# Card-operated swing handle lock for server cabinets

## Who and why
Data centres that rent cabinets to several tenants must control and log who opens each door. They want an electromechanical swing handle lock with a card reader that replaces the plain handle in doors they already own. A key must still open it when power is out.

## Must fit
- **Door:** standard 150 × 25 mm swing handle cutout, sheet 1.3 to 2.4 mm thick, hung left or right.
- **Frame:** a cam makes a quarter turn about an axis 26 mm below the cutout's top edge. Its tip is 38 mm from the axis and its bearing face 25.4 mm behind the door's front face. The frame bears on it 28 mm from the axis.
- **Key:** small format interchangeable core (SFIC), 6 or 7 pins, changed from the front.
- **Access panel:** 12 to 24 V DC, at most 0.5 A at 12 V; RS-485; 4-pin and 8-pin plugs.
- **Cards:** 125 kHz and 13.56 MHz.

## Targets
- At most 310 mm long, 50 mm wide and 40 mm proud of the door when closed; under 750 g.
- Locked, holds a 1,400 N pull on the door and 90 N on the handle's end.
- Takes 70 N sideways on the handle's end at either end of its turn.
- Frees the handle within 1.5 s of the panel's signal.
- Closes and locks with a push under 20 N, without power.
- Stays locked through 30 g shocks.
- If power fails during an opening, it must still be able to lock.
- Reports handle, cam and tampering separately.

## Service and environment
- Indoors, 5 to 45 °C.
- Replaceable with the door open, using one ordinary screwdriver, with the servers running.

## Business
- 20,000 a year.
- Middle price: cost matters, but not ahead of security.

# The design

**Two loads, two paths**

The brief holds two very different loads. A thief pulls the door with 1,400 N, and a user pulls the handle with 90 N. The first must never reach anything that a small motor moves. So the door's pull goes from the frame into the cam, through a spindle into the case, and from there onto the door sheet. The electric part only decides whether the handle can lift.

I could let a catch block the spindle's rotation directly. But 70 N on the end of a handle 142 mm long is 9.9 N m, and inside a 25 mm cutout the catch can sit at most about 12 mm from the axis. It would carry 830 N, and at a friction of 0.2 it would need 165 N to withdraw while somebody leans on the handle. Instead the lever lies in a pocket whose side walls stop it turning, and a catch near its far end stops it lifting. The catch holds the lever 113 mm from its pivot, so 90 N at the tip gives 90 × 142 / 113 = 113 N.

**Where the reader goes**

A reader for both card types takes about 28 × 60 mm. Beside a 25.4 mm lever that makes 53 mm before any walls, over the 50 mm limit. Above the lever it fits: the case becomes 274.6 × 44.5 mm, with the reader and the board in front of the door and the drive in a tub through the cutout.

Zinc is tempting for the case. Its skin is roughly 28,000 mm². At 1.5 mm in zinc that weighs about 265 g, against 85 g for 2.2 mm of glass-filled nylon. The whole lock is estimated at 640 g with the nylon, so zinc would take it to about 820 g, and metal round the antenna would hurt reading. The body is PA6-GF30. A separate PC-ABS cover closes windows in the body, so over most of the reader a card reads through one 2.2 mm wall.

**Freeing the lever**

A solenoid is the simple answer. But an 8 × 25 mm steel plunger weighs 10 g and would ride with a 5 g catch. On a 3 N spring, 15 g lets go at 20 g of shock. A stiffer spring cures that, but the coil must then pull harder, and it draws current for as long as the user hesitates.

I choose a 12 × 10 × 24 mm gear motor with an M6 × 1 worm. The tub is at most 21.4 mm wide inside, so the motor lies along the door and the catch slides the same way. The nut only pushes the catch and isn't fixed to it, so a shock has just 5 g to throw: 3 N / (0.005 × 9.81) = 61 g. At 220 rpm the nut runs 3.7 mm/s, and its 4.2 mm takes 1.15 s. The first 0.2 mm is clearance, and the other 4 mm clears an overlap of 2.3 mm. The thread's lead angle is 3.4°, so it holds either state without current.

The catch has a ramp at 30°. Pushing the lever home drives the catch down and it springs back by itself, provided that the nut has returned. That is why the board carries a 0.47 F reserve. A return at 0.2 A for 1.15 s takes 0.23 C, a fall of 0.5 V.

The key works on the other half of the latch. The tongue that sits behind the catch's nose belongs to a small cam turned by the key core, and the key swings it off sideways. The tongue bears on a floor in the lever, so a pull on the handle doesn't load the core. Its throw pins are 12 mm long and reach a 6-pin core as well.

**Carrying 1,400 N**

I size for 1,557 N (350 lbf) and check at the brief's load. The cam is 5 mm C45, hardened to about 690 MPa yield. At the near edge of its square hole the lever is 28 − 5 = 23 mm and the metal left is 13.8 mm wide, so 1,400 × 23 / (13.8 × 5² / 6) = 560 MPa. Sheet of 4 mm would see 870 MPa.

The spindle has ears, a flange, a journal and a square, which is a lot to machine from bar, so it is cast in ZA-8 zinc (yield 290 MPa). At the clip groove, 15.2 mm across and tapped inside, bending is 1,400 × 28 / 334 = 117 MPa. The tapped square is worse. The cam levers on the journal's chamfered rim, 7.65 mm from the axis, so its screw sees about 1,400 × 35.65 / 7.65 = 6,500 N. I estimate the square at about yield at 1,557 N.

The flange presses on the floor of the pocket. There the nylon is a collar 4 mm thick, tied by ribs to the side walls.

**Hanging it in the door**

The tub is 24.7 × 149.2 mm. Two hooks at its foot reach 1.6 mm behind the sheet, and its top end is raked, so the lock is hooked in tilted and swung upright. A die-cast zinc bracket then clamps the sheet with three #8-32 screws. On the thickest door they keep 6.35 − 1 − 1.2 = 4.15 mm of thread, one diameter, in brass inserts set from inside.

A steel stop washer on the spindle's square meets a lug on the bracket at each end of the quarter turn. Turned over, it suits the other hand of door.

**Making it**

At 20,000 a year moulds and dies pay. Body, cover, light bar, back plate, catch and nut are moulded, with draft and cored bosses. Bracket, lever, spindle and core cam are die cast, and only the key core's pocket, bores, journals, grooves and threads are cut. Cam and stop washer are blanked; the cam is bent at 1.5 thicknesses inside before hardening. The worm is turned from brass. Motor, reader module, key core, switches, reserve capacitor, clips, pins and screws are bought.

The inner works go into the open back plate: inserts, buffer, lever switch, drive, catch and spring, then the board. It is tested there. Body and cover follow, held by eight screws from behind. The handle, built up with its spindle, goes in from the front and is held by a wave washer and a circlip. Cable, bracket, stop washer, cam and key core are fitted at the door.

**Check against the brief**

- **Cutout, sheet and both hands:** cutout and hands met, as above. On 1.3 mm sheet the bracket stops only 0.1 mm short of the tub: the tolerances must be summed, and the bracket deepened if they can close that gap.
- **Cam:** met; 38 mm to the tip, 25.4 mm deep, 90° of turn, axis 26 mm below the cutout's top edge.
- **Key cores:** met for 6 and 7 pins; a control key releases the core from the front.
- **Size:** met, against 310 × 50 × 40 mm; 274.6 × 44.5 mm. The rim round the key core is 32.9 mm proud with the handle pushed home, and about 34 mm once the handle has sprung back onto the catch.
- **Mass:** 640 g estimated; to be weighed.
- **1,400 N on the door:** to be tested. The tapped square is the weakest place, and the nylon collar comes next. Before release the square's stress must be worked out with the thread's notch, and the collar's at the flange's edge; if either yields, the spindle must be steel or the collar thicker.
- **90 N on the locked handle:** to be tested. The nose bears 113 N on slightly less than 2.3 × 5.8 mm, about 9 MPa.
- **70 N sideways:** to be tested. The stop sees about 920 N on some 9 mm², or 100 MPa.
- **Release:** 1.15 s calculated, to be tested; missed while the reserve charges, as given under power failure. A user who tugs while the motor runs can slow the catch: the rated 20 N of thrust less 4.8 N of spring leaves 15 N for friction. At 0.2 on both faces of the catch, a pull of about 30 N on the handle's end uses that up. At its stall torque of 60 N mm the motor gives roughly 50 N, which a pull of some 90 N can hold. Release must therefore be tested under a tug too; if it takes over 1.5 s, the drive needs more thrust.
- **Push to close:** about 5 N at the ramp and 3 N for the lever's spring; to be tested.
- **Shock:** 61 g calculated, to be tested. The catch has no deadlock; a hood and two guards on the lever cover its nose against a wire.
- **Power failure:** provided for, and to be tested. The reserve takes about a minute of supply to charge. The controller therefore also runs the nut home at every start. It doesn't free the handle until the reserve is charged; for that minute only the key opens the door. Whether that is allowed must be asked of the buyer; if not, the reserve must charge faster.
- **Current:** a stalled motor takes 2.5 W, about 0.26 A at 12 V through the regulator, and the reader 0.05 A; to be tested across 12 to 24 V.
- **Cards, panel and plugs:** provided for; to be tested with the panel. The board is drawn bare: its RS-485 driver, controller and Hall sensors aren't in the model yet.
- **Reports:** provided for, with a sensor each for lever, cam and tampering, of which the cam's is still to be drawn; to be tested with the panel.
- **5 to 45 °C:** to be tested.
- **Replacement:** provided for; the cam screw's recess is to be tested at its tightening torque. With the door open and the cable unplugged, the screws are undone from behind and the lock comes off the front. A 1/4-20 screw usually has a larger cross recess than the bracket screws, which would take two sizes of driver, so the cam screw is ordered with their No. 2 recess. At 3 N m each of its four wings takes about 3,000 / (4 × 1.4) = 540 N on some 2 mm², or 270 MPa, and grade 5 steel yields at about 630 MPa. The four screws aren't captive and could be dropped into the cabinet, so the door must be swung wide, clear of the servers, before they are undone.
- **Cost:** not costed.

design.py (build123d, millimetres) builds the pieces and their assembly, and ends with product, the parts list, where each made piece names the folder of its shop programs. Its other words: bodies: what moves as one, the first standing still; joins: how the copies of a body hold; joints: a tree, each at 0 in the pose drawn; after: joints that move first; holds_by: the pair that keeps a setting, or hand, or load; flexible: thin and springy; stops: copies that meet at the end of a range; couples: gears, screws, belts and cables; followers: pushed along until they touch; springs: their two ends; cables: drawn only; order: each copy with the way it comes from, and how far; show: about six seconds of the product at work; stands: false if it is held, hung or bolted down; mounted: what a wall, door or bench holds; part_of: the larger machine; in_place: wound, tied or threaded where it sits; yearly: how many are made in a year; spec: the ratings, loads, sizes and flows of such a product; turn: leaves its place by turning; tools: tool points with their payload. Part 1 of 2:

FILE: design.py
"""Electromechanical swing handle lock with card reader, for a server cabinet door."""
from math import cos, radians, sin, tan

from build123d import *

# Pieces are drawn with the lock shut: X across, Y up, Z out of the door, origin where the spindle's axis meets the door.

LIFT, TURN, QUARTER = 33, 40, 90
DRAFT, WALL, RIB = 1, 2.2, 1.6

# Body and reader cover
LENGTH, WIDTH, HEIGHT, SHOULDER = 274.64, 44.45, 28.45, 25.2
FOOT, FOOT_R, FOOT_SLOPE, SIDE_DRAFT = -146, 8, 20, 1.5
TOP, TOP_R, TOP_DRAFT = FOOT + LENGTH, 11, 3
BEND_Z = HEIGHT - TOP_R
BEND_Y = TOP - BEND_Z * tan(radians(TOP_DRAFT)) - TOP_R / cos(radians(TOP_DRAFT))
PANEL_HALF, PANEL_R, PANEL_SLOPE, PANEL_LOW, PANEL_HIGH, COVER_LOW = 19.3, 6.5, 33, -135.5, 29.6, 31.4
POCKET_R, POCKET_END, POCKET_DRAFT, LEDGE = 14.2, -130.2, 2.5, -127
FLOOR, SEAT, RAMP = 11, 12.5, (-40, -14)
OVAL_R, OVAL_Y, OVAL_SPAN, OVAL_TOP, NOTCH_HALF, NOTCH_END = 11.4, -100.4, 12, -84.5, 5.7, -120
OVAL_BEVEL, NOTCH_BEVEL, LEAD_ANGLE = 1, 0.5, 30  # lead-ins, which centre the lever as it is pushed home
LIGHT_W, LIGHT_T, LIGHT_Y = 27.2, 2.2, 123
WINDOW_HALF, WINDOW_LOW, BRIDGE, LAMP_ROOM = 15, 37, (99, 107), (22, 1.6)
COLLAR_R, COLLAR_Z, COLLAR_RIBS = 15.2, 8.5, (-3.5, 3.5)  # under the spindle's flange, for the pull on the door

# Back plate and bracket
CUTOUT, CUTOUT_Y, DOOR = (25, 150), -49, (1.3, 2.4)  # swing handle cutout 150 x 25, in a door of this thickness
RIM = 0.1 - DOOR[0]  # the bracket is drawn screwed home; even the thinnest door lifts it off the tub and is clamped
PLATE, TUB_WALL, TUB_BACK, TUB_STEP = 2, 1.7, (-13.3, -11.2), (-56, -43)
TUB_HALF, TUB_LOW, TUB_HIGH = CUTOUT[0] / 2 - 0.15, CUTOUT_Y - CUTOUT[1] / 2 + 0.4, CUTOUT_Y + CUTOUT[1] / 2 - 0.4
HOOK_X, HOOK_L, HOOK_T, HOOK_GAP, HOOK_RAMP, TUB_RAKE = 6, 2, 2, 3.3, 0.7, 1.4  # the lock is hooked in, tilted on its foot, and the raked end of the tub swings in
BRACKET, BRACKET_HALF, BRACKET_T, BRACKET_SEAT, BRACKET_HOLE, LUG_HALF = (34.63, 154.39, 16.51), 15.5, 1.6, 1, 23.6, 7.8
BRACKET_SCREWS = [(-6.35, -114, TUB_BACK[0]), (6.35, -114, TUB_BACK[0]), (0, 20, TUB_BACK[1])]
UNC_8, UNC_QUARTER = (4.17, 25.4 / 32), (6.35, 25.4 / 20)  # #8-32 and 1/4-20: diameter, pitch
DRIVER = (4.1, 0.83)  # No. 2 cross recess, the same in bracket and cam screws, so that one screwdriver undoes the lock
INSERT, INSERT_FLANGE = (5.6, 6.2), (7.9, 1)  # set from inside, so that the screws (0.8 N m) draw the flanges onto their bosses
FOOT_RIBS, HEAD_RIB, RIB_TOP = 2.5, 1.5, -0.5  # how far the ribs of the inserts' bosses lie off the screws, and where they end, clear of the catch
COVER_SCREWS = [(x, y) for y in (43, 113) for x in (-10.5, 10.5)]
SIDE_SCREWS, FOOT_SCREWS = [(-16.6, -26), (16.6, -26)], [(-12, -134.6), (12, -134.6)]
CASE_SCREWS, SCREW_SEAT, BOSS_D, PILOT_D, CLEAR_D, CUP_D = COVER_SCREWS + SIDE_SCREWS + FOOT_SCREWS, 2.6, 6.4, 2.4, 3.2, 9.6
SOUND_HOLES, SOUND_D, CRUSH = [(-7.4, 15), (7.4, 15)], 3.6, 0.08  # by so much the seats of motor, switch and board are tight

# Board
BOARD_Z, BOARD_T, BOARD_HALF, BOARD_LOW, BOARD_HIGH, BOARD_HOLE = 4.4, 1.6, 18, -39, 122.4, 21
TONGUE_HALF, TONGUE_HIGH, BOARD_TOP = 14, 125.6, BOARD_Z + BOARD_T
TAIL_X, TAIL_LOW, BOARD_PEGS, BOARD_PEG_D = -4.6, -74.3, [(-14.5, -66), (14.5, 80)], 2.5  # the tail carries the nut's sensor
SOCKET_Y, JUMPER_Y, TAMPER_Y, BEEPER_Y, READER_Y, READER_SPAN = -27, -21, 32, 18, 77, 54
RESERVE, RESERVE_Y, BOOT = (16.8, 8.5, 14), 25.5, (13, 7, 18)
MAGNET, MAGNET_Z = (4, 3), 3  # behind the board, so that its field crosses the flat Hall switch
HEADER_Y, HEADER_H, MOTOR_HEADER_X, SWITCH_HEADER_X = -35.5, 4.25, -2, 6  # JST SH, 2 and 3 ways
CABLE_D, CABLE_X, CABLE_Z, CABLE_END, TIE, TIE_Y = 3, 5, -20, -80, (2.5, 1), -39.5
TIE_Z = TUB_BACK[1] - BRACKET_T - TIE[1] - CABLE_D / 2 - 0.1

# Lever and key core
PIVOT, CROWN, CROWN_HALF, CROWN_SAG, BAND_SLOPE = 22, 32.5, 10, 1.3, 38
LEVER_HALF, LEVER_END, LEVER_TIP, LEVER_BACK, TAB_BACK, HOLLOW = 12.7, -129.6, -142, 24.5, 28.8, 29.4
HEEL_R, HEEL_Y = 14.6, -4
PIN_D, PIN_BORE, EAR_BORE, CHEEK_R, FORK_HALF, EAR_T = 4.05, 4, 4.2, 5, 7.9, 3.5  # the coiled pin as fitted, 4.3 when free
PLUG_Y, LOBE_SPAN, LOBE_D, FACE_D, FACE_T, CORE_L, CORE_FACE = -104, 9.9, 13.4, 14.1, 2.3, 31.9, 32  # 7-pin SFIC
CORE_Y, CORE_BACK, LOBE_BORE, BEZEL_R = PLUG_Y + LOBE_SPAN / 2, CORE_FACE - CORE_L, 13.5, 9.2
LOBES = [(0, PLUG_Y), (0, PLUG_Y + LOBE_SPAN)]
CORE_FLOOR, BOSS_END, BOSS_R, BOSS_LEAD, LUG_Z = -3.1, -6.8, 8.5, 3.4, 24.3
LUG_PLAY = 0.3  # room for the core's lug to swing in behind the lever's shoulder
HOOD_Y, GUARD_X, GUARD_T, GUARD_Y = -114.6, 5.8, 2.6, -114
TONGUE_R, TONGUE_W, TONGUE_BEVEL, THROW_D, THROW_L, THROW_PINS = 10.3, 6.8, 1.2, 2.5, 12, [(-3.3, 0), (3.3, 0)]  # the pins reach a 6-pin core too
STUB_BORE, STUB_D, STUB_END, DRAG_T = 4, 3.95, BOSS_END - 2.4, 0.5  # the core cam's journal
STUB_GROOVE = (3.2, BOSS_END - DRAG_T - 0.65, 0.65)  # diameter, Z, width; DIN 6799 3.2
COIL_R, COIL_WIRE, COIL_PITCH, COIL_TURNS, COIL_LEGS, COIL_TILT = 3.3, 1.3, 1.35, 5, (7.6, 16), 13
COIL_WRAP, COIL_FREE = 360 * COIL_TURNS + 90 - LIFT - COIL_TILT, -31
COIL_L = COIL_PITCH * COIL_WRAP / 360

# Spindle
JOURNAL_D, FLANGE_D, FLANGE_TOP, JOURNAL_END, SQUARE, SQUARE_END = 16, 24, 16, -15, 10, -23.7
JOURNAL_LEAD = (0.35, 0.8)
RING_GROOVE, CLIP_GROOVE = (13.8, 9.2, 2), (15.2, TUB_BACK[1] - 1.6, 1.1)  # diameter, Z, width; DIN 471 for 16
TAP_DRILL, DRILL_DEPTH, TAP_DEPTH, MAGNET_SEAT, STOP_T, STOP_R = 5.1, 17, 14.5, (MAGNET[0] + 0.1, MAGNET[1] + 0.4), 4, 15.4

# Cam: the standard size, 38 long and 25.4 deep
CAM_L, CAM_DEPTH, CAM_W, CAM_TIP_R = 38, 25.4, 19, 3
CAM_T, HUB_R, HUB_END = 5, 12, 16  # sized for 1557 N at the square hole
CAM_Z, CRANK_X, CRANK_ANGLE, CRANK_R = JOURNAL_END - STOP_T, 11.5, 42, 1.5 * CAM_T
WING_ANGLE, WING_SKEW, WING_LAND = 12, 33, 0.5

# Release: a Hall sensor reads the nut's place, and the controller stops it OVERRUN short of either stop
STROKE, OVERRUN, NOSE_Y, NOSE_W, CATCH_HALF, CATCH_LOW, CATCH_HIGH, CATCH_BAR = 4, 0.6, -112, 5.8, 15, -124.8, -76.5, 3.5
CATCH_BACK, CATCH_FRONT, NOSE_BACK, PEG = PLATE + 0.15, FLOOR - WALL - 0.3, CORE_BACK + 0.8, 3
SPRING_Z, SPRING_D, SPRING_WIRE, SPRING_L, SPRING_FREE = 5.3, 5.6, 0.5, 13, 19.5
MOTOR, MOTOR_Y, MOTOR_Z, CRADLE_Y = (12, 10, 24), -64, -3, (-46, -60)
WORM_D, WORM_PITCH, WORM_Y, WORM_L, WORM_BORE, WORM_BEVEL = 6, 1, MOTOR_Y - 2, 15, 3.04, 0.7
FORK_X, PIP, NUT_HALF, NUT_TRAVEL, NUT_STOP = 4.9, 0.6, 6.2, STROKE + 0.2, MOTOR_Y - 1.8
NUT_Y = CATCH_HIGH + 0.2 + PIP
NUT_L, NUT_MAGNET = NUT_STOP - OVERRUN - NUT_Y, (-6.6, -1.5, 4.4)
SENSOR_Y = NUT_Y + NUT_MAGNET[2] + MAGNET[1] / 2 - NUT_TRAVEL / 2
TUB_FLOOR, BUFFER, BUFFER_AT = TUB_BACK[0] + PLATE, (4.6, 5.8, 5), (7.5, -105.3)
SWITCH, SWITCH_TOP, SWITCH_TRAVEL, PLUNGER, PLUNGER_L = (4.8, 9, 3.4), 6.6, 2.8, (-1.3, -3), 3.7
SWITCH_AT, LEAD_X = (7, -90, TUB_FLOOR), 8.8  # pressed 2.1 with the lever pushed home, and 1.3 when it rests on the catch

UP, DOWN = (Align.CENTER, Align.CENTER, Align.MIN), (Align.CENTER, Align.CENTER, Align.MAX)


def outline(half, low, high, r_low, r_high=0):
    """A rectangle on the centre line, with one corner radius below and another above."""
    with BuildSketch() as s:
        with Locations((0, (low + high) / 2)):
            Rectangle(2 * half, high - low)
        fillet(s.vertices().group_by(Axis.Y)[0], r_low)
        if r_high:
            fillet(s.vertices().group_by(Axis.Y)[-1], r_high)
    return s.sketch


def rectangles(places, width, length):
    with BuildSketch() as s:
        with Locations(*places):
            Rectangle(width, length)
    return s.sketch


def circles(places, d):
    with BuildSketch() as s:
        with Locations(*places):
            Circle(d / 2)
    return s.sketch


def stadium(y, span, r):
    with BuildSketch() as s:
        with Locations((0, y)):
            SlotCenterToCenter(span, 2 * r, rotation=90)
    return s.sketch


def pair(x, y):
    return [(-x, y), (x, y)]


def drafted(sketch, z0, z1, draft=DRAFT, mode=Mode.ADD):
    """Extrudes a sketch from z0 to z1; it narrows on the way."""
    faces = [Pos(Z=z0) * (f if f.normal_at().Z * (z1 - z0) > 0 else -f) for f in sketch.faces()]
    return extrude(faces, abs(z1 - z0), taper=draft, mode=mode)


def shoulder(inset=0):
    """All that lies under the shoulder, which curves over the top."""
    r, lean = TOP_R - HEIGHT + SHOULDER - inset, radians(TOP_DRAFT)
    end, z = BEND_Y + BEND_Z * tan(lean) + r / cos(lean), SHOULDER - inset
    with BuildPart() as p:
        with BuildSketch(Plane.YZ) as s:
            Polygon((FOOT - 30, 0), (end, 0), (end - z * tan(lean), z), (FOOT - 30, z), align=None)
            fillet(s.vertices().group_by(Axis.Y)[-1].sort_by(Axis.X)[-1], r)
        extrude(amount=WIDTH, both=True)
    return p.part


def hull(inset=0):
    """The body's outside, or with an inset its inside."""
    with BuildPart() as p:
        for z in (0, HEIGHT):
            with BuildSketch(Plane.XY.offset(z)):
                low = FOOT + z * tan(radians(FOOT_SLOPE)) + inset / cos(radians(FOOT_SLOPE))
                add(outline(WIDTH / 2 - z * tan(radians(SIDE_DRAFT)) - inset, low, TOP, FOOT_R - inset))
        loft(ruled=True)
        add(shoulder(inset), mode=Mode.INTERSECT)
        front = p.edges().filter_by(lambda e: e.center().Z > SHOULDER - inset - 0.01 and e.center().Y < 0)
        over_top = p.edges().filter_by(lambda e: e.center().Z > 1 and e.center().Y > 0 and abs(e.center().X) > 1)
        fillet(front + over_top, 0.8)
    return p.part


def pocket(grow=0):
    """The lever's pocket, with a ledge at its foot and a ramp up to the spindle's seat."""
    with BuildPart() as p:
        with BuildSketch(mode=Mode.PRIVATE) as plan:
            Circle(POCKET_R + grow)
            add(outline(POCKET_R + grow, POCKET_END - grow, 0, 1.5 + grow))
        drafted(plan.sketch, HEIGHT, 0, POCKET_DRAFT)
        with BuildSketch(Plane.YZ):
            Polygon((FOOT, LEVER_BACK - grow), (LEDGE - grow, LEVER_BACK - grow), (LEDGE + 0.6 - grow, FLOOR - grow), (RAMP[0], FLOOR - grow),
                    (RAMP[1], SEAT - grow), (TOP, SEAT - grow), (TOP, CROWN), (FOOT, CROWN), align=None)
        extrude(amount=WIDTH, both=True, mode=Mode.INTERSECT)
    return p.part


def body_room():
    with BuildPart() as p:
        add(hull(WALL))
        drafted(outline(15.5, POCKET_R + 4, PANEL_HIGH - 2.6, 2, 2), SHOULDER - WALL, HEIGHT - WALL, 20)
        add(pocket(WALL), mode=Mode.SUBTRACT)
    return p.part


def panel(low, high):
    """A raised panel with sloping sides and rounded edges."""
    with BuildPart() as p:
        drafted(outline(PANEL_HALF, low, high, PANEL_R, PANEL_R), SHOULDER, HEIGHT, PANEL_SLOPE)
        fillet(p.edges().group_by(Axis.Z)[-1], 1.2)
    return p.part


def pilot_holes(places, end=SHOULDER - 3):
    with BuildPart() as p:
        drafted(circles(places, PILOT_D), BOARD_Z, end, 0.5)
    return p.part


def make_body():
    with BuildPart() as p:
        add(hull())
        add(panel(PANEL_LOW, PANEL_HIGH))
        add(pocket(), mode=Mode.SUBTRACT)
        fillet(p.faces().sort_by(Axis.Z)[-1].inner_wires()[0].edges(), 0.5)
        add(body_room(), mode=Mode.SUBTRACT)
        with BuildPart(mode=Mode.SUBTRACT):  # opening for the key core's boss, notched for the catch, with a bevelled rim
            for z, grow, draft in ((FLOOR - WALL, 0, 0), (FLOOR - OVAL_BEVEL / tan(radians(LEAD_ANGLE)), OVAL_BEVEL, LEAD_ANGLE)):
                drafted(stadium(OVAL_Y, OVAL_SPAN, OVAL_R + grow), FLOOR, z, draft)
            drafted(outline(WIDTH, FOOT, OVAL_TOP, 1), FLOOR, 0, 0, Mode.INTERSECT)
            for z, grow, draft in ((FLOOR - WALL, 0, 0), (FLOOR - NOTCH_BEVEL, NOTCH_BEVEL, 45)):
                drafted(outline(NOTCH_HALF + grow, NOTCH_END - grow, OVAL_Y, 2.5 + grow), FLOOR, z, draft)
        # Windows under the reader cover, spindle bearing, screw bosses and ribs
        for low, high in ((WINDOW_LOW, BRIDGE[0]), (BRIDGE[1], TOP + 5)):
            drafted(outline(WINDOW_HALF + 0.1, low, high, 2, 2), HEIGHT, 0, mode=Mode.SUBTRACT)
        drafted(circles([(0, 0)], 2 * COLLAR_R), SEAT - WALL / 2, COLLAR_Z)
        drafted(circles([(0, 0)], JOURNAL_D + 4.4), SEAT - WALL, TUB_BACK[1] + PLATE, 0.75)
        drafted(circles([(0, 0)], JOURNAL_D + 0.65), TUB_BACK[1] + PLATE, SEAT, 0.55, Mode.SUBTRACT)
        drafted(circles([(0, 0)], JOURNAL_D + 1.1), SEAT, SEAT - 1, 30, Mode.SUBTRACT)  # lead-in for the O-ring
        drafted(rectangles([(0, y) for y in CRADLE_Y], 8, RIB), FLOOR - WALL, MOTOR_Z + MOTOR[1] / 2)
        with BuildPart(mode=Mode.PRIVATE) as bosses:
            drafted(rectangles([(x * 1.1, y) for x, y in SIDE_SCREWS], 9, BOSS_D), SHOULDER, BOARD_TOP, 0.6)
            drafted(rectangles([(x * 1.75, y) for x, y in COVER_SCREWS], 5, RIB + 0.2), SHOULDER, BOARD_TOP, 0.6)  # the cover's screws draw the board against these
            drafted(rectangles([place for y in COLLAR_RIBS for place in pair(COLLAR_R + 2, y)], 10, RIB), SHOULDER, COLLAR_Z, 0.6)  # they tie the collar to the side walls
            drafted(circles(FOOT_SCREWS, BOSS_D + 0.4), SHOULDER, BOARD_Z, 0.6)
            drafted(rectangles([(x, FOOT + 6) for x, y in FOOT_SCREWS], RIB + 0.4, 10), SHOULDER, BOARD_Z, 0.6)
            drafted(rectangles([(0, FOOT + 10)], RIB + 0.2, 18), SHOULDER, FLOOR - WALL, 0.6)
            add(hull(WALL / 2), mode=Mode.INTERSECT)
            add(pocket(WALL / 2), mode=Mode.SUBTRACT)
        add(bosses.part)
        add(pilot_holes(SIDE_SCREWS + FOOT_SCREWS), mode=Mode.SUBTRACT)
    return p.part


def light_slot(half, play=0):
    """The light bar's section; it thickens toward the lamps."""
    with BuildPart() as p:
        with BuildSketch(mode=Mode.PRIVATE) as s:
            with Locations((0, LIGHT_Y)):
                SlotOverall(2 * (half + play) + 0.4, LIGHT_T + 0.4 + 2 * play)
        drafted(s.sketch, BOARD_TOP, HEIGHT, 0.6)
    return p.part


def make_reader_cover():
    with BuildPart() as p:
        add(panel(COVER_LOW, TOP))
        drafted(outline(WINDOW_HALF, WINDOW_LOW, TOP, 2), SHOULDER, HEIGHT - WALL, 20, Mode.SUBTRACT)
        split(bisect_by=Plane.XZ.offset(-BEND_Y))
        over, end = Axis((0, BEND_Y, BEND_Z), (-1, 0, 0)), p.faces().sort_by(Axis.Y)[-1]
        revolve(end, over, 90 - TOP_DRAFT)
        extrude(end.rotate(over, 90 - TOP_DRAFT), HEIGHT)
        split(bisect_by=Plane.XY)
        add(light_slot(LIGHT_W / 2, 0.1), mode=Mode.SUBTRACT)
        drafted(circles(COVER_SCREWS, BOSS_D), HEIGHT - WALL, BOARD_TOP, 0.6)
        add(pilot_holes(COVER_SCREWS, HEIGHT - WALL), mode=Mode.SUBTRACT)
    return p.part


def make_light_bar():
    with BuildPart() as p:
        for half, r in ((LIGHT_W / 2, TOP_R), (WINDOW_HALF - 0.6, TOP_R - WALL - 0.05)):  # the lens, then ears behind the cover
            with BuildPart():
                add(light_slot(half))
                with BuildSketch(Plane.YZ):
                    with Locations((BEND_Y, BEND_Z - 10)):
                        SlotCenterToCenter(20, 2 * r, rotation=90)
                extrude(amount=WIDTH, both=True, mode=Mode.INTERSECT)
        drafted(rectangles([(0, LIGHT_Y)], LAMP_ROOM[0], 6), BOARD_TOP, BOARD_TOP + LAMP_ROOM[1], 5, Mode.SUBTRACT)  # room for the lamps
    return p.part


def trough(half, low, high, r, rim, lift, rake=0):
    """A tub behind the door, deeper at the bottom; lift moves its floor toward the door, and rake slopes its upper end."""
    with BuildPart() as p:
        drafted(outline(half, low, high, r, r), rim, -20)
        with BuildSketch(Plane.YZ):
            deep, shallow = (z + lift for z in TUB_BACK)
            Polygon((FOOT, deep), (TUB_STEP[0], deep), (TUB_STEP[1], shallow), (TOP, shallow), (TOP, HEIGHT), (FOOT, HEIGHT), align=None)
        extrude(amount=WIDTH, both=True, mode=Mode.INTERSECT)
        walls = p.faces().filter_by(lambda f: abs(f.normal_at().Z) < 0.1)
        fillet(walls.edges().filter_by(lambda e: e.bounding_box().max.Z < shallow + 0.01), r * 0.7)
        if rake:
            with BuildSketch(Plane.YZ):
                Polygon((high - rake, shallow), (high, shallow), (high, -DOOR[1]), align=None)
            extrude(amount=WIDTH, both=True, mode=Mode.SUBTRACT)
    return p.part


def tub_room():
    return trough(TUB_HALF - TUB_WALL + 0.05, TUB_LOW + TUB_WALL, TUB_HIGH - TUB_WALL, 0.8, PLATE, PLATE, TUB_RAKE * 0.75)


def hook_windows(depth=HOOK_GAP):
    with BuildPart() as p:
        drafted(rectangles(pair(HOOK_X, TUB_LOW - 1.1), 4.6, 2.6), PLATE, -depth)
    return p.part


def screw_recesses():
    with BuildPart() as p:
        drafted(circles(CASE_SCREWS, 6.2), 0, SCREW_SEAT)
        drafted(rectangles([(x * 1.2, y) for x, y in SIDE_SCREWS], 5, 5.6), 0, SCREW_SEAT)
    return p.part

def make_back_plate():
    edge = outline(WIDTH / 2 - WALL - 0.25, FOOT + 3.3, TOP - 5.8, FOOT_R - WALL, 1)
    with BuildPart() as p:
        drafted(circles(CASE_SCREWS, CUP_D), PLATE, BOARD_Z, 3)
        drafted(edge, 0, BOARD_Z, mode=Mode.INTERSECT)
        drafted(edge, 0, PLATE)
        drafted(outline(TONGUE_HALF + 0.4, BRIDGE[1], TONGUE_HIGH + 0.5, 1, 0.5), 0, PLATE)
        drafted(circles(BOARD_PEGS, BOARD_PEG_D + 1.5), PLATE, BOARD_Z)
        with Locations(*[(x, y, PLATE) for x, y in BOARD_PEGS]):
            add(make_pin(BOARD_PEG_D + CRUSH, BOARD_TOP + 0.5 - PLATE, 0.5))
        add(trough(TUB_HALF, TUB_LOW, TUB_HIGH, 2.5, 0, 0, TUB_RAKE))
        with BuildPart():  # tabs that hook behind the door, with a lead-in
            drafted(rectangles(pair(HOOK_X, TUB_LOW - HOOK_L / 2 + 0.5), 4, HOOK_L + 1), -HOOK_GAP, -HOOK_GAP - HOOK_T)
            with BuildSketch(Plane.YZ):
                Polygon((TUB_LOW - HOOK_L, -HOOK_GAP - HOOK_RAMP), (TUB_LOW, -HOOK_GAP), (TUB_LOW - HOOK_L, -HOOK_GAP), align=None)
            extrude(amount=WIDTH, both=True, mode=Mode.SUBTRACT)
        add(hook_windows(), mode=Mode.SUBTRACT)
        with BuildPart(mode=Mode.SUBTRACT):
            add(tub_room())
            with BuildPart(mode=Mode.SUBTRACT):  # motor cradle
                drafted(rectangles([(0, y) for y in CRADLE_Y], 16, RIB + 0.2), TUB_FLOOR, 1, 0.6)
                drafted(rectangles([(0, MOTOR_Y + MOTOR[2] + 1.1)], 10, 1.8), TUB_FLOOR, MOTOR_Z - 2.8, 0.6)
                drafted(rectangles([(0, (MOTOR_Y + NUT_STOP) / 2)], 16, MOTOR_Y - NUT_STOP), TUB_FLOOR, 1, 0.6)
                drafted(rectangles([(0, MOTOR_Y + MOTOR[2] / 2)], MOTOR[0] - CRUSH, MOTOR[2] - 3), PLATE, MOTOR_Z - MOTOR[1] / 2, 0, Mode.SUBTRACT)
                drafted(rectangles([(0, (MOTOR_Y + NUT_STOP) / 2)], 4.6, 4), PLATE, MOTOR_Z - 2.2, mode=Mode.SUBTRACT)
            with BuildPart(mode=Mode.SUBTRACT):  # a fence that keeps the nut from turning, stops it, and parts it from the switch's leads
                end = NUT_Y - NUT_TRAVEL - OVERRUN
                drafted(outline(NUT_HALF + 0.2 + RIB, end - RIB, NUT_STOP + 1, 1), TUB_FLOOR, MOTOR_Z - WORM_D / 2 - 0.5, 0.6)
                drafted(outline(NUT_HALF + 0.25, end - 0.05, NUT_STOP + 2, 0.3), MOTOR_Z - WORM_D / 2 - 0.5, TUB_FLOOR, 0.6, Mode.SUBTRACT)
            with BuildPart(mode=Mode.SUBTRACT):  # the switch's nest
                x, y, z = SWITCH_AT
                drafted(rectangles([(x, y)], SWITCH[0] + 2 * RIB, SWITCH[1] + 2 * RIB), z, z + SWITCH[2] - 0.6)
                drafted(rectangles([(x, y)], SWITCH[0] - CRUSH, SWITCH[1] - CRUSH), 0, z, 0, Mode.SUBTRACT)
                drafted(rectangles([(LEAD_X + 1, y + SWITCH[1] / 2 + 1.5)], 4, 4), 0, z, 0, Mode.SUBTRACT)
            for x, y, z in BRACKET_SCREWS:
                drafted(circles([(x, y)], 9.6), z, z + INSERT[1], mode=Mode.SUBTRACT)
            with BuildPart(mode=Mode.SUBTRACT):  # ribs, which carry the pull of the bracket's screws from the bosses to the walls
                x, y, z = BRACKET_SCREWS[1]
                drafted(rectangles([(0, y - FOOT_RIBS), (0, y + FOOT_RIBS)], CUTOUT[0], RIB + 0.2), z + PLATE, z + INSERT[1], 0.6)
                drafted(rectangles([(k * x, (y - FOOT_RIBS + TUB_LOW) / 2) for k in (-1, 0, 1)], RIB + 0.2, y - FOOT_RIBS - TUB_LOW), z + PLATE, RIB_TOP, 0.6)
                x, y, z = BRACKET_SCREWS[2]
                drafted(rectangles([(x, y - HEAD_RIB)], CUTOUT[0], RIB + 0.2), z + PLATE, RIB_TOP, 0.6)
        for x, y, z in BRACKET_SCREWS:
            drafted(circles([(x, y)], INSERT[0]), z, z + INSERT[1], 0, Mode.SUBTRACT)
            drafted(circles([(x, y)], INSERT_FLANGE[0] + 0.35), PLATE, z + INSERT[1], 0.6, Mode.SUBTRACT)  # way in for the insert
        with BuildSketch(mode=Mode.PRIVATE) as guides:  # guides and upper stop of the catch
            add(rectangles(pair(CATCH_HALF - 0.5, (CATCH_HIGH + CATCH_LOW + RIB) / 2), 4.7, CATCH_HIGH - CATCH_LOW + RIB))
            add(outline(CATCH_HALF + 0.25, FOOT, CATCH_HIGH, 1), mode=Mode.SUBTRACT)
        drafted(guides.sketch, PLATE, CATCH_FRONT - 1)
        with BuildSketch(mode=Mode.PRIVATE) as seat:  # seat of the catch spring, and the catch's lower stop
            add(outline(SPRING_D / 2 + 1.9, CATCH_LOW - SPRING_L - RIB, CATCH_LOW - STROKE - OVERRUN - 0.1, 1))
            add(rectangles([(0, CATCH_LOW - SPRING_L / 2)], SPRING_D + 0.6, SPRING_L), mode=Mode.SUBTRACT)
        drafted(seat.sketch, PLATE, CATCH_FRONT - 0.4, 0.6)
        add(screw_recesses(), mode=Mode.SUBTRACT)
        with BuildSketch():
            add(circles(CASE_SCREWS, CLEAR_D))
            Circle(JOURNAL_D / 2 + 0.15)
            add(circles(SOUND_HOLES, SOUND_D))
            add(outline(9, SOCKET_Y - 5, -14, 1.5, 1.5))  # window for the plug and the jumpers
            add(rectangles([(0, TAMPER_Y)], SWITCH[1] + 0.6, SWITCH[0] + 0.6))
        extrude(amount=20, both=True, mode=Mode.SUBTRACT)
    return p.part


def bracket_room():
    half = BRACKET[1] / 2 - BRACKET_T
    return trough(BRACKET_HALF - BRACKET_T, CUTOUT_Y - half, CUTOUT_Y + half, 1.2, RIM, 0)


def bracket_windows():
    """Notches for the tub's hooks, and the way for the cable tie under its bridge."""
    with BuildPart() as p:
        drafted(rectangles(pair(HOOK_X, TUB_LOW - 1.6), 4.8, 4), RIM, -HOOK_GAP - HOOK_T - 0.4)
        drafted(rectangles([(0, TIE_Y)], 3.2, TIE[0] + 0.7), TUB_BACK[1], TIE_Z + CABLE_D / 2)
    return p.part


def make_bracket():
    low, high, back = CUTOUT_Y - BRACKET[1] / 2, CUTOUT_Y + BRACKET[1] / 2, TUB_BACK[1] - BRACKET_T
    with BuildPart() as p:
        add(trough(BRACKET_HALF, low, high, 2.5, RIM, -BRACKET_T))
        drafted(outline(BRACKET[0] / 2, low + 6, high - 7, 1, 1), RIM, RIM - BRACKET_T)
        add(bracket_room(), mode=Mode.SUBTRACT)
        x, y, z = BRACKET_SCREWS[1]
        drafted(stadium(0, 2 * x, 6.2).rotate(Axis.Z, 90).translate((0, y)), z - BRACKET_T, RIM - BRACKET[2], 3)
        drafted(outline(TUB_HALF, STOP_R + 0.6, high - 2.2, 1, 1), back, back - 2, 3)  # the pads carry the screws' load to the walls
        for x, y, z in BRACKET_SCREWS:  # thin seats leave the screws one diameter of thread on the thickest door
            drafted(circles([(x, y)], 9.2), RIM - BRACKET[2], z - BRACKET_SEAT, 3, Mode.SUBTRACT)
        with BuildSketch(mode=Mode.PRIVATE) as lug:  # stop lug and its rib; the cam clears them on the thickest door
            add(outline(LUG_HALF + 0.05, -STOP_R - 2, -5, 0.8))
            add(outline(TUB_HALF, -STOP_R - 2.8, -STOP_R - 0.6, 0.8, 0.8))
        drafted(lug.sketch, back, CAM_Z + 0.5 + DOOR[1] + RIM)
        drafted(rectangles([(0, TIE_Y)], 2.4, 6.6), back, TIE_Z)  # bridge for the cable tie
        add(bracket_windows(), mode=Mode.SUBTRACT)
        with BuildSketch():
            Circle(BRACKET_HOLE / 2)
            add(circles([s[:2] for s in BRACKET_SCREWS[:2]], 4.6))
            add(circles([BRACKET_SCREWS[2][:2]], 4.3))  # a close fit, which places the stop lug
            add(circles(SOUND_HOLES, SOUND_D))
            add(outline(8, SOCKET_Y - 6, JUMPER_Y + 2.4, 1.5, 1.5))  # window for the plug and the jumpers
        extrude(amount=-20, mode=Mode.SUBTRACT)
    return p.part


def core_pocket(cast=False):
    """SFIC pocket: lobes of 13.5 and a recess for the face. As cast it has draft and stock."""
    with BuildPart() as p:
        for lobe in LOBES:
            drafted(circles([lobe], LOBE_BORE - 0.5 * cast), CORE_FACE - FACE_T, CORE_FLOOR, 0.6 * cast)
        drafted(circles(LOBES, FACE_D + 0.2), CORE_FACE - FACE_T, CORE_FACE, 0)
        drafted(stadium(CORE_Y, LOBE_SPAN, FACE_D / 2 + 0.55), CROWN + 1, CORE_FACE - 0.6, 5)
    return p.part


def make_lever(cast=False):
    r, edge = CROWN - PIVOT, CROWN - PIVOT - CROWN_SAG
    band, heel = edge - 3 * tan(radians(BAND_SLOPE)), (PIVOT - FLANGE_TOP) / sin(radians(LIFT))
    with BuildSketch(Plane.XZ.shift_origin((0, 0, PIVOT))) as section:
        with BuildLine():
            ThreePointArc((-CROWN_HALF, edge), (0, r), (CROWN_HALF, edge))
            Polyline((CROWN_HALF, edge), (CROWN_HALF + 3, band), (CROWN_HALF + 3, 0), (-CROWN_HALF - 3, 0), (-CROWN_HALF - 3, band), (-CROWN_HALF, edge))
        make_face()
    with BuildPart() as p:
        extrude(section.sketch, -LEDGE, dir=(0, -1, 0))
        revolve(section.sketch, Axis((0, 0, PIVOT), (-1, 0, 0)), 180)  # round heel
        revolve(Pos(Y=LEDGE) * section.sketch, Axis((0, LEDGE, CROWN - 80), (1, 0, 0)), 15)  # the finger tab curves down
        drafted(rectangles([(0, -5)], 2 * CROWN_HALF + 6, 10), PIVOT, FLANGE_TOP, 0)
        with BuildSketch(mode=Mode.PRIVATE) as plan:
            Circle(LEVER_HALF)
            add(outline(LEVER_HALF, LEVER_END, 0, 0.4))
            add(outline(CROWN_HALF, LEVER_TIP, LEDGE, 5))
        with BuildPart(mode=Mode.INTERSECT):
            drafted(plan.sketch, LEVER_BACK, CROWN + 1)
            drafted(plan.sketch, LEVER_BACK, FLANGE_TOP)
        with BuildSketch(Plane.YZ) as side:  # underside; the slope under the heel lies on the spindle when lifted
            Polygon((FOOT, TAB_BACK), (LEVER_END + 0.7, TAB_BACK), (LEVER_END + 1.2, LEVER_BACK), (-CHEEK_R - 0.8, LEVER_BACK), (-CHEEK_R, PIVOT - CHEEK_R),
                    (heel - CHEEK_R / tan(radians(LIFT)), PIVOT - CHEEK_R), (heel + 20, PIVOT + 20 * tan(radians(LIFT))), (FOOT, 40), align=None)
            fillet(side.vertices().group_by(Axis.Y)[0], CHEEK_R - 0.2)
        extrude(amount=WIDTH, both=True, mode=Mode.INTERSECT)
        with BuildSketch(Plane.XY.offset(PIVOT)):  # the heel's corners are domed
            with Locations((0, HEEL_Y + FOOT / 2)):
                SlotCenterToCenter(-FOOT, 2 * HEEL_R, rotation=90)
            split(bisect_by=Plane.YZ)
        revolve(axis=Axis((0, 0, PIVOT), (0, 1, 0)), mode=Mode.INTERSECT)
        with BuildSketch(Plane.XZ):  # the cheeks are bevelled to clear the pocket as the lifted lever turns
            Polygon((LEVER_HALF + 0.3, PIVOT + 1.5), (LEVER_HALF - 1.3, FLANGE_TOP), (LEVER_HALF + 0.3, FLANGE_TOP), align=None)
            mirror(about=Plane.YZ)
        extrude(amount=LEVER_HALF, both=True, mode=Mode.SUBTRACT)
        with BuildPart(mode=Mode.SUBTRACT):  # room for the spindle's ears
            drafted(outline(FORK_HALF, -12, 7.6, 1, 1.6), FLANGE_TOP, HOLLOW + 1)
            with BuildSketch(Plane.YZ):
                with Locations((-7, HOLLOW - 15)):
                    RectangleRounded(30, 30, 7)
            extrude(amount=WIDTH, both=True, mode=Mode.INTERSECT)
        with BuildPart(mode=Mode.SUBTRACT) as hollow:  # hollow back, whose walls thicken toward the pivot
            with BuildSketch(mode=Mode.PRIVATE) as room:
                side = [(FORK_HALF - 0.6, -8.5), (LEVER_HALF - 2.1, OVAL_TOP), (LEVER_HALF - 2.1, LEDGE + 0.8)]
                Polygon(*[(-x, y) for x, y in side], *side[::-1], align=None)
                fillet(room.vertices().group_by(Axis.Y)[0], 1.5)
            drafted(room.sketch, LEVER_BACK, HOLLOW, 2)
            fillet(hollow.edges().group_by(Axis.Z)[-1], 0.8)
        drafted(stadium(CORE_Y, LOBE_SPAN, BOSS_R + 0.35), HOLLOW, BOSS_END + BOSS_LEAD, 0.6)
        extrude(p.faces().sort_by(Axis.Z)[0], BOSS_LEAD, taper=LEAD_ANGLE)
        with BuildSketch(Plane.YZ):  # the boss is sloped to pass the catch when the key has freed it
            Polygon((PLUG_Y - 5.4, BOSS_END), (PLUG_Y - 9, BOSS_END + 16), (PLUG_Y - 9, BOSS_END), align=None)
        extrude(amount=LEVER_HALF, both=True, mode=Mode.SUBTRACT)
        with BuildPart():  # a hood over the pocket's notch and a guard on each side of the catch's nose, against a wire
            drafted(circles([(0, HOOD_Y)], 2 * BOSS_R + 0.6), HOLLOW, FLOOR + 0.3)
            drafted(circles([(0, HOOD_Y)], 2 * (BOSS_R - RIB)), FLOOR + 0.3, HOLLOW, mode=Mode.SUBTRACT)
            drafted(rectangles(pair(GUARD_X, GUARD_Y + 2.8), GUARD_T + 0.4, 6), HOLLOW, CORE_BACK + 0.5, 0.6)
            with BuildSketch(Plane.YZ):
                Polygon((GUARD_Y - 0.5, CORE_BACK), (GUARD_Y + 3.5, CORE_BACK), (GUARD_Y - 0.5, CATCH_FRONT - 1), align=None)
            extrude(amount=WIDTH, both=True, mode=Mode.SUBTRACT)
        drafted(stadium(CORE_Y, LOBE_SPAN, BEZEL_R), CROWN - 2, CROWN + 0.4, 8)
        fillet(p.edges().group_by(Axis.Z)[-1], 0.4)
        add(core_pocket(cast), mode=Mode.SUBTRACT)
        with BuildPart(mode=Mode.SUBTRACT):  # room for the tongue's swing, the catch and the core's lug
            with BuildSketch(mode=Mode.PRIVATE) as swing:
                add(circles([(0, PLUG_Y)], 2 * TONGUE_R + 0.8))
                add(rectangles([(20, PLUG_Y)], 40, 40), mode=Mode.SUBTRACT)
            drafted(swing.sketch, BOSS_END, CORE_BACK)
            drafted(rectangles([(0, PLUG_Y - 8)], TONGUE_W + 0.2, 8), BOSS_END, 4.5, 0.6)
            drafted(rectangles([(-7, CORE_Y)], 8, 4.6), BOSS_END, LUG_Z + LUG_PLAY, 0.6)
            with BuildSketch(Plane.XZ.offset(-CORE_Y)):  # the lead-in goes on where the wall is cut short
                Polygon((-BOSS_R - 0.5, CORE_BACK), (-BOSS_R + 1.1, CORE_BACK), (-BOSS_R - 0.5, CORE_BACK + 3), align=None)
            extrude(amount=LOBE_SPAN)
            for lobe in LOBES:  # the floor, which stays and bears the core cam
                drafted(circles([lobe], LOBE_BORE - 1.5), CORE_FLOOR, BOSS_END, 2, Mode.SUBTRACT)
        if not cast:
            drafted(circles([(0, PLUG_Y)], STUB_BORE), CORE_FLOOR, BOSS_END, 0, Mode.SUBTRACT)
            with Locations(Plane.YZ.shift_origin((0, 0, PIVOT))):
                Cylinder(PIN_BORE / 2, WIDTH, mode=Mode.SUBTRACT)
    return p.part


def make_spindle(cast=False):
    with BuildPart() as p:
        with BuildSketch(mode=Mode.PRIVATE) as ears:
            with Locations(*pair(FORK_HALF - 0.15 - EAR_T / 2, 0)):
                RectangleRounded(EAR_T, 9.6, 1.2)
        drafted(ears.sketch, FLANGE_TOP, HOLLOW)
        with BuildSketch(Plane.YZ):
            with Locations((0, FLANGE_TOP)):
                SlotCenterToCenter(2 * (PIVOT - FLANGE_TOP), 2 * CHEEK_R, rotation=90)
        extrude(amount=WIDTH, both=True, mode=Mode.INTERSECT)
        drafted(circles([(0, 0)], FLANGE_D), SEAT, FLANGE_TOP)
        drafted(circles([(0, 0)], JOURNAL_D + 1.1 * cast), SEAT, JOURNAL_END, 0.6 * cast)
        drafted(outline(SQUARE / 2, -SQUARE / 2, SQUARE / 2, 0.6, 0.6), JOURNAL_END, SQUARE_END, 0.6)
        with BuildPart(mode=Mode.SUBTRACT) as seat:  # seat of the spring's leg
            drafted(rectangles([(0, 0)], 2 * (FORK_HALF - EAR_T) - 0.3, 2 * COIL_R + COIL_WIRE + 0.05), FLANGE_TOP, FLANGE_TOP - 2.2)
            fillet(seat.edges().filter_by(lambda e: e.center().Z < FLANGE_TOP - 0.01), 0.3)
        drafted(circles([(0, 0)], 6.5), FLANGE_TOP, 0.5, 1.5, Mode.SUBTRACT)
        if cast:
            drafted(circles([(0, 0)], TAP_DRILL - 0.4), SQUARE_END, SQUARE_END + DRILL_DEPTH, mode=Mode.SUBTRACT)
            return p.part
        with BuildSketch(Plane.XZ):  # lead-in for the O-ring and the circlip
            Polygon((JOURNAL_D / 2 - JOURNAL_LEAD[0], JOURNAL_END), (JOURNAL_D / 2, JOURNAL_END), (JOURNAL_D / 2, JOURNAL_END + JOURNAL_LEAD[1]), align=None)
        revolve(mode=Mode.SUBTRACT)
        for d, z, width in (RING_GROOVE, CLIP_GROOVE):
            add(make_ring(2 * d, d, width).moved(Pos(Z=z)), mode=Mode.SUBTRACT)
        drafted(circles([(0, 0)], UNC_QUARTER[0]), SQUARE_END, SQUARE_END + TAP_DEPTH, 0, Mode.SUBTRACT)
        drafted(circles([(0, 0)], TAP_DRILL), SQUARE_END, SQUARE_END + DRILL_DEPTH, 0, Mode.SUBTRACT)
        with Locations(Plane.YZ.shift_origin((0, 0, PIVOT))):
            Cylinder(EAR_BORE / 2, WIDTH, mode=Mode.SUBTRACT)
        with Locations(Plane((JOURNAL_D / 2, 0, MAGNET_Z), z_dir=(1, 0, 0))):
            Hole(MAGNET_SEAT[0] / 2, MAGNET_SEAT[1])
    return p.part


def make_lever_spring():
    with BuildPart() as p:
        with BuildLine():
            Helix(COIL_PITCH, COIL_L, COIL_R)
        with BuildSketch(Plane.XZ):
            with Locations((COIL_R, 0)):
                Circle(COIL_WIRE / 2)
        sweep(is_frenet=True)
        for end, leg in zip(p.faces().filter_by(GeomType.PLANE).sort_by(Axis.Z), COIL_LEGS):
            extrude(end, leg)
    return p.part


def square_hole(play=0.08):
    return outline(SQUARE / 2 + play, -SQUARE / 2 - play, SQUARE / 2 + play, 0.6, 0.6)


def make_stop_washer():
    with BuildPart() as p:
        with BuildSketch() as s:
            Circle(STOP_R)
            with Locations((-LUG_HALF, 0), (0, LUG_HALF)):  # the lug's two places, a quarter turn apart
                Rectangle(30, 30, align=(Align.MIN, Align.MAX), mode=Mode.SUBTRACT)
            Circle(BRACKET_HOLE / 2 - 0.7)
            fillet([v for v in s.vertices() if abs(v.X + LUG_HALF) < 0.01 or abs(v.Y - LUG_HALF) < 0.01], 0.6)
            add(square_hole(0.03), mode=Mode.SUBTRACT)
        extrude(amount=STOP_T)
    return p.part

def cam_form():
    """The cam's sheet before it is trimmed: cranked, with the tip's corners sloped back as lead-ins."""
    rise, mid = CAM_DEPTH + CAM_Z, CAM_Z - CAM_T / 2
    with BuildPart() as p:
        with BuildSketch(Plane.XZ):
            with BuildLine():
                FilletPolyline((-CAM_W, mid), (CRANK_X, mid), (CRANK_X + rise / tan(radians(CRANK_ANGLE)), mid - rise), (CAM_L + 3, mid - rise),
                               radius=CRANK_R + CAM_T / 2)
            trace(line_width=CAM_T)
        extrude(amount=CAM_W, both=True)
        for z, mode in ((-CAM_DEPTH - CAM_T, Mode.ADD), (-CAM_DEPTH, Mode.SUBTRACT)):
            for side in (1, -1):
                s, c = sin(radians(WING_SKEW)), cos(radians(WING_SKEW))
                with BuildSketch(Plane((CAM_L, side * WING_LAND, z), (s, side * c, 0), (side * c, -s, 0))):
                    Polygon((0, 0), (12, -12 * tan(radians(WING_ANGLE))), (12, 0), align=None)
                extrude(amount=CAM_W, both=True, mode=mode)
    return p.part


def make_cam():
    with BuildPart() as p:
        add(cam_form())
        with BuildSketch():
            Circle(HUB_R)
            side = [(0, HUB_R), (SQUARE / 2 + 1, HUB_R), (HUB_END, CAM_W / 2)]
            Polygon(*[(x, -y) for x, y in side], *side[::-1], align=None)
            add(outline(CAM_W / 2, -CAM_L, 0, CAM_TIP_R), rotation=90)
            add(square_hole(), mode=Mode.SUBTRACT)
        extrude(amount=-2 * CAM_DEPTH, mode=Mode.INTERSECT)
    return p.part


def make_core_cam(cast=False):
    with BuildPart() as p:
        with BuildSketch(mode=Mode.PRIVATE) as s:
            Circle(TONGUE_R)
            add(rectangles([(0, -TONGUE_R)], TONGUE_W, 2 * TONGUE_R), mode=Mode.INTERSECT)
            Circle(LOBE_BORE / 2 - 0.15)
            fillet([v for v in s.vertices() if v.Y < -1], 0.8)
        drafted(s.sketch, CORE_BACK - 0.1, CORE_FLOOR)
        with Locations((0, 0, CORE_FLOOR)):  # the tongue is bevelled like the catch's ramp
            Cone(TONGUE_R - TONGUE_BEVEL, TONGUE_R - TONGUE_BEVEL + 4 * tan(radians(LEAD_ANGLE)), 4, align=UP, mode=Mode.INTERSECT)
        drafted(circles([(0, 0)], STUB_D + 0.85 * cast), CORE_FLOOR, STUB_END, DRAFT * cast)
        if not cast:
            chamfer(p.edges().sort_by(Axis.Z)[0], 0.2)
            add(make_ring(2 * STUB_D, STUB_GROOVE[0], STUB_GROOVE[2]).moved(Pos(Z=STUB_GROOVE[1])), mode=Mode.SUBTRACT)
            with Locations(*THROW_PINS):
                Hole(THROW_D / 2)
    return p.part


def make_catch():  # light, so that a knock can't throw it
    with BuildPart() as p:
        with BuildSketch(mode=Mode.PRIVATE) as frame:
            add(outline(CATCH_HALF, CATCH_LOW, CATCH_HIGH, 1, 1))
            add(outline(CATCH_HALF - 2.8, NOTCH_END - 0.5, CATCH_HIGH - CATCH_BAR, 1.5, 1.5), mode=Mode.SUBTRACT)
            add(rectangles([(0, NOSE_Y - 5)], NOSE_W, 10))
        drafted(frame.sketch, CATCH_BACK, CATCH_FRONT)
        drafted(rectangles([(0, NOSE_Y - 2.3)], NOSE_W, 4.6), CATCH_BACK, NOSE_BACK)
        drafted(rectangles(pair(FORK_X, CATCH_HIGH - CATCH_BAR / 2), 2.8, CATCH_BAR), CATCH_BACK, MOTOR_Z - 2, 0.6)  # fork, which the nut pushes level with the worm's axis
        with BuildSketch(Plane.YZ):  # ramp, down which the tongue pushes it
            Polygon((NOSE_Y - (CATCH_FRONT - CATCH_BACK) * tan(radians(LEAD_ANGLE)), CATCH_FRONT), (NOSE_Y, CATCH_BACK), (NOSE_Y, CATCH_FRONT), align=None)
        extrude(amount=NOSE_W, both=True, mode=Mode.SUBTRACT)
        drafted(stadium(NOTCH_END, 4.2, 1), CATCH_BACK, CATCH_FRONT - 2.2, mode=Mode.SUBTRACT)  # cored from behind
        drafted(rectangles([(0, CATCH_LOW - 1.5)], PEG, 5), SPRING_Z - PEG / 2, SPRING_Z + PEG / 2)  # peg for the spring
    return p.part


def make_worm():
    with BuildPart() as p:
        Cylinder(WORM_D / 2, WORM_L, align=DOWN)
        chamfer(p.edges().filter_by(GeomType.CIRCLE), WORM_BEVEL)
        Hole(WORM_BORE / 2)
    return p.part


def make_nut(cast=False):
    with BuildPart() as p:
        x, y, z = NUT_MAGNET
        drafted(outline(NUT_HALF, -2, MOTOR_Z - TUB_FLOOR - 0.5, 1, 1), 0, 3)  # foot, which runs in the fence
        drafted(circles([(0, 0)], 10.4), 0, NUT_L)
        drafted(circles([(x, y)], MAGNET[0] + 2.8), 0, z + MAGNET[1])
        drafted(circles(pair(FORK_X, 0), 2.2), 0, -PIP, 10)  # pips, which bear on the catch's fork
        drafted(circles([(x, y)], MAGNET[0] - CRUSH), z, z + MAGNET[1], 0, Mode.SUBTRACT)
        drafted(circles([(x, y)], 2.6), z, 0, mode=Mode.SUBTRACT)
        drafted(circles([(0, 0)], WORM_D - 1.3 * cast), 0, NUT_L, DRAFT * cast, Mode.SUBTRACT)
    return p.part


def make_ring(outer, inner, length):
    with BuildPart() as p:
        Cylinder(outer / 2, length, align=UP)
        Hole(inner / 2)
    return p.part


def make_catch_spring():
    return make_ring(SPRING_D, SPRING_D - 2 * SPRING_WIRE, SPRING_L)


def make_block(size):
    with BuildPart() as p:
        Box(*size, align=UP)
    return p.part


def make_buffer():
    return make_block(BUFFER)


def make_board():
    with BuildPart() as p:
        with BuildSketch() as s:
            add(rectangles([(0, (BOARD_LOW + BOARD_HIGH) / 2)], 2 * BOARD_HALF, BOARD_HIGH - BOARD_LOW))
            add(rectangles([(0, TONGUE_HIGH - 5)], 2 * TONGUE_HALF, 10))
            add(rectangles([((TAIL_X - BOARD_HALF) / 2, (TAIL_LOW + BOARD_LOW) / 2)], TAIL_X + BOARD_HALF, BOARD_LOW - TAIL_LOW))
            fillet(s.vertices(), 1)
            with Locations(*[(x + (2 if x > 0 else -2), y) for x, y in SIDE_SCREWS]):
                SlotCenterToCenter(4, CLEAR_D, mode=Mode.SUBTRACT)
            Circle(BOARD_HOLE / 2, mode=Mode.SUBTRACT)
            add(circles(COVER_SCREWS, CLEAR_D), mode=Mode.SUBTRACT)
            add(circles(BOARD_PEGS, BOARD_PEG_D), mode=Mode.SUBTRACT)
        extrude(amount=BOARD_T)
    return p.part


# Bought parts
def make_core_shell():
    with BuildPart() as p:
        drafted(circles(LOBES, LOBE_D), CORE_BACK, CORE_FACE - FACE_T, 0)
        drafted(circles(LOBES, FACE_D), CORE_FACE - FACE_T, CORE_FACE, 0)
        with Locations((0, PLUG_Y, CORE_FACE)):
            CounterBoreHole(5.55, FACE_D / 2 + 0.1, 1.2)
        drafted(circles([(0, PLUG_Y)], 12.3), CORE_BACK, CORE_BACK + 1.05, 0, Mode.SUBTRACT)
        drafted(rectangles([(-4.4, CORE_Y + 0.75)], 4.8, 2), 4.95, LUG_Z, 0, Mode.SUBTRACT)
    return p.part


def make_core_lug():
    with BuildPart() as p:
        drafted(rectangles([(-5.6, CORE_Y + 0.75)], 2.4, 1.9), 5, LUG_Z - 0.05, 0)
    return p.part


def make_core_plug():
    with BuildPart() as p:
        drafted(circles([(0, 0)], 11), CORE_BACK, CORE_FACE, 0)
        drafted(circles([(0, 0)], 12.2), CORE_BACK, CORE_BACK + 1, 0)  # retainer
        drafted(circles([(0, 0)], FACE_D), CORE_FACE - 1.15, CORE_FACE, 0)
        drafted(circles([(0, -1)], 4.6), CORE_FACE, CORE_FACE - 0.8, 45, Mode.SUBTRACT)
        with BuildSketch(Plane.XY.offset(CORE_FACE)):  # keyway
            Polygon((0.5, 3), (-0.7, 3), (-0.7, 0), (-0.1, -1), (-0.9, -2.2), (-0.9, -5.2), (1.3, -5.2), (1.3, -3.4), (0.3, -2.4), (1, -1), (0.5, 0), align=None)
        extrude(amount=-28, mode=Mode.SUBTRACT)
        drafted(circles(THROW_PINS, THROW_D + 0.1), CORE_BACK, CORE_BACK + THROW_L, 0, Mode.SUBTRACT)
    return p.part


def make_pin(d, length, bevel):
    with BuildPart() as p:
        Cylinder(d / 2, length, align=UP)
        chamfer(p.edges().filter_by(GeomType.CIRCLE), bevel)
    return p.part


def make_throw_pin():
    with BuildPart() as p:
        add(make_pin(THROW_D, THROW_L - 1.25, 0.25))
        drafted(circles([(0, 0)], THROW_D), THROW_L - 1.5, THROW_L, LEAD_ANGLE)
    return p.part


def make_insert():
    with BuildPart() as p:
        add(make_ring(INSERT[0], UNC_8[0], INSERT[1]))
        drafted(circles([(0, 0)], INSERT_FLANGE[0]), INSERT[1], INSERT[1] + INSERT_FLANGE[1], 0)
    return p.part


def make_e_clip():
    with BuildPart() as p:
        add(make_ring(7, STUB_GROOVE[0], 0.6))
        Box(2.7, 7, 2, align=(Align.CENTER, Align.MIN, Align.CENTER), mode=Mode.SUBTRACT)
    return p.part


def make_screw(d, length, head_d, head_h, point=0.5, recess=None):
    long, wide = recess or (head_d / 2, d / 5)
    with BuildPart() as p:
        Cylinder(head_d / 2, head_h, align=UP)
        fillet(p.edges().sort_by(Axis.Z)[-1], head_h * 0.6)
        Cylinder(d / 2, length, align=DOWN)
        chamfer(p.edges().sort_by(Axis.Z)[0], point)
        with BuildSketch(Plane.XY.offset(head_h)):  # cross recess
            Rectangle(long, wide)
            Rectangle(wide, long)
        extrude(amount=-head_h * 0.6, mode=Mode.SUBTRACT)
    return p.part


def make_circlip():
    with BuildPart() as p:
        with BuildSketch():
            Circle(CLIP_GROOVE[0] / 2 + 3.7)
            Rectangle(9, JOURNAL_D, align=(Align.CENTER, Align.MIN), mode=Mode.INTERSECT)  # the lugs
            Circle(CLIP_GROOVE[0] / 2 + 2.2)
            Circle(CLIP_GROOVE[0] / 2, mode=Mode.SUBTRACT)
            Rectangle(2, JOURNAL_D, align=(Align.CENTER, Align.MIN), mode=Mode.SUBTRACT)
            add(circles(pair(2.7, CLIP_GROOVE[0] / 2 + 1.5), 1.7), mode=Mode.SUBTRACT)
        extrude(amount=1)
    return p.part


def make_o_ring():
    with BuildPart() as p:
        Torus(JOURNAL_D / 2 - 0.5, 0.75)
    return p.part


def make_tie():
    with BuildPart() as p:
        with BuildSketch(Plane.XZ):
            SlotOverall(3 * CABLE_D + 2 * TIE[1], CABLE_D + 2 * TIE[1])
            SlotOverall(3 * CABLE_D, CABLE_D, mode=Mode.SUBTRACT)
        extrude(amount=TIE[0] / 2, both=True)
        with Locations((0, 0, -CABLE_D / 2)):
            Box(4.5, 4.5, 3.5, align=DOWN)
    return p.part


def make_motor():
    with BuildPart() as p:
        Box(*MOTOR, align=DOWN)
        Cylinder(2, 0.7, align=UP)
        with Locations((0, 0, 0.7)):
            Hole(1.53, 4.75)
    return p.part


def make_motor_shaft():
    with BuildPart() as p:
        drafted(circles([(0, 0)], 3), -4, 10, 0)
        drafted(rectangles([(0, 1.5)], 3, 1), 2, 10, 0, Mode.SUBTRACT)
    return p.part


def make_switch():
    with BuildPart() as p:
        Box(*SWITCH, align=UP)
        with Locations((*PLUNGER, SWITCH[2])):
            Hole(0.85, SWITCH[2] - 0.1)
    return p.part


def make_reader():
    with BuildPart() as p:
        drafted(rectangles([(0, y) for y in (-READER_SPAN / 2, READER_SPAN / 2)], 10.2, 2.5), 0, 12, 0)
        drafted(outline(14, -30, 30, 2, 2), 12, 16, 0)
    return p.part


def make_socket():
    with BuildPart() as p:
        Box(14, 5, 5, align=UP)
        with Locations((0, 0, 1.5)):
            Box(12.6, 4, 4, align=UP, mode=Mode.SUBTRACT)
    return p.part


def make_plug():  # its boot stands out of the bracket to be gripped, and leads the cables off sideways
    with BuildPart() as p:
        Box(12.66, 4.06, 4, align=UP)
        with Locations((0, 0, 4)):
            Box(*BOOT, align=UP)
    return p.part


# Where things stand
door = Pos(0, 0, -FOOT) * Rot(90, 0, 0)
spindle = door * Rot(0, 0, -TURN)
lever = spindle * Pos(0, 0, PIVOT) * Rot(-LIFT, 0, 0) * Pos(0, 0, -PIVOT)
plug = lever * Pos(0, PLUG_Y)
coil = spindle * Location(Plane((-COIL_L / 2, 0, PIVOT), (0, 1, 0), (1, 0, 0)))
nut = door * Pos(0, NUT_Y, MOTOR_Z) * Rot(-90, 0, 0)
lever_switch = door * Pos(*SWITCH_AT)
tamper_switch = door * Pos(0, TAMPER_Y, BOARD_Z) * Rot(180, 0, 90)
behind, upright, downward = Rot(180, 0, 0), Rot(-90, 0, 0), Rot(90, 0, 0)

if __name__ == "__main__":
    case_screw, bracket_screw = make_screw(2.9, 9.5, 5.5, 2.4, 1.1), make_screw(UNC_8[0], 6.35, 8.2, 2.9, recess=DRIVER)
    insert, throw_pin, magnet = make_insert(), make_throw_pin(), make_pin(*MAGNET, 0.15)
    plunger = Pos(*PLUNGER, SWITCH_TOP - PLUNGER_L) * make_pin(1.6, PLUNGER_L, 0.3)
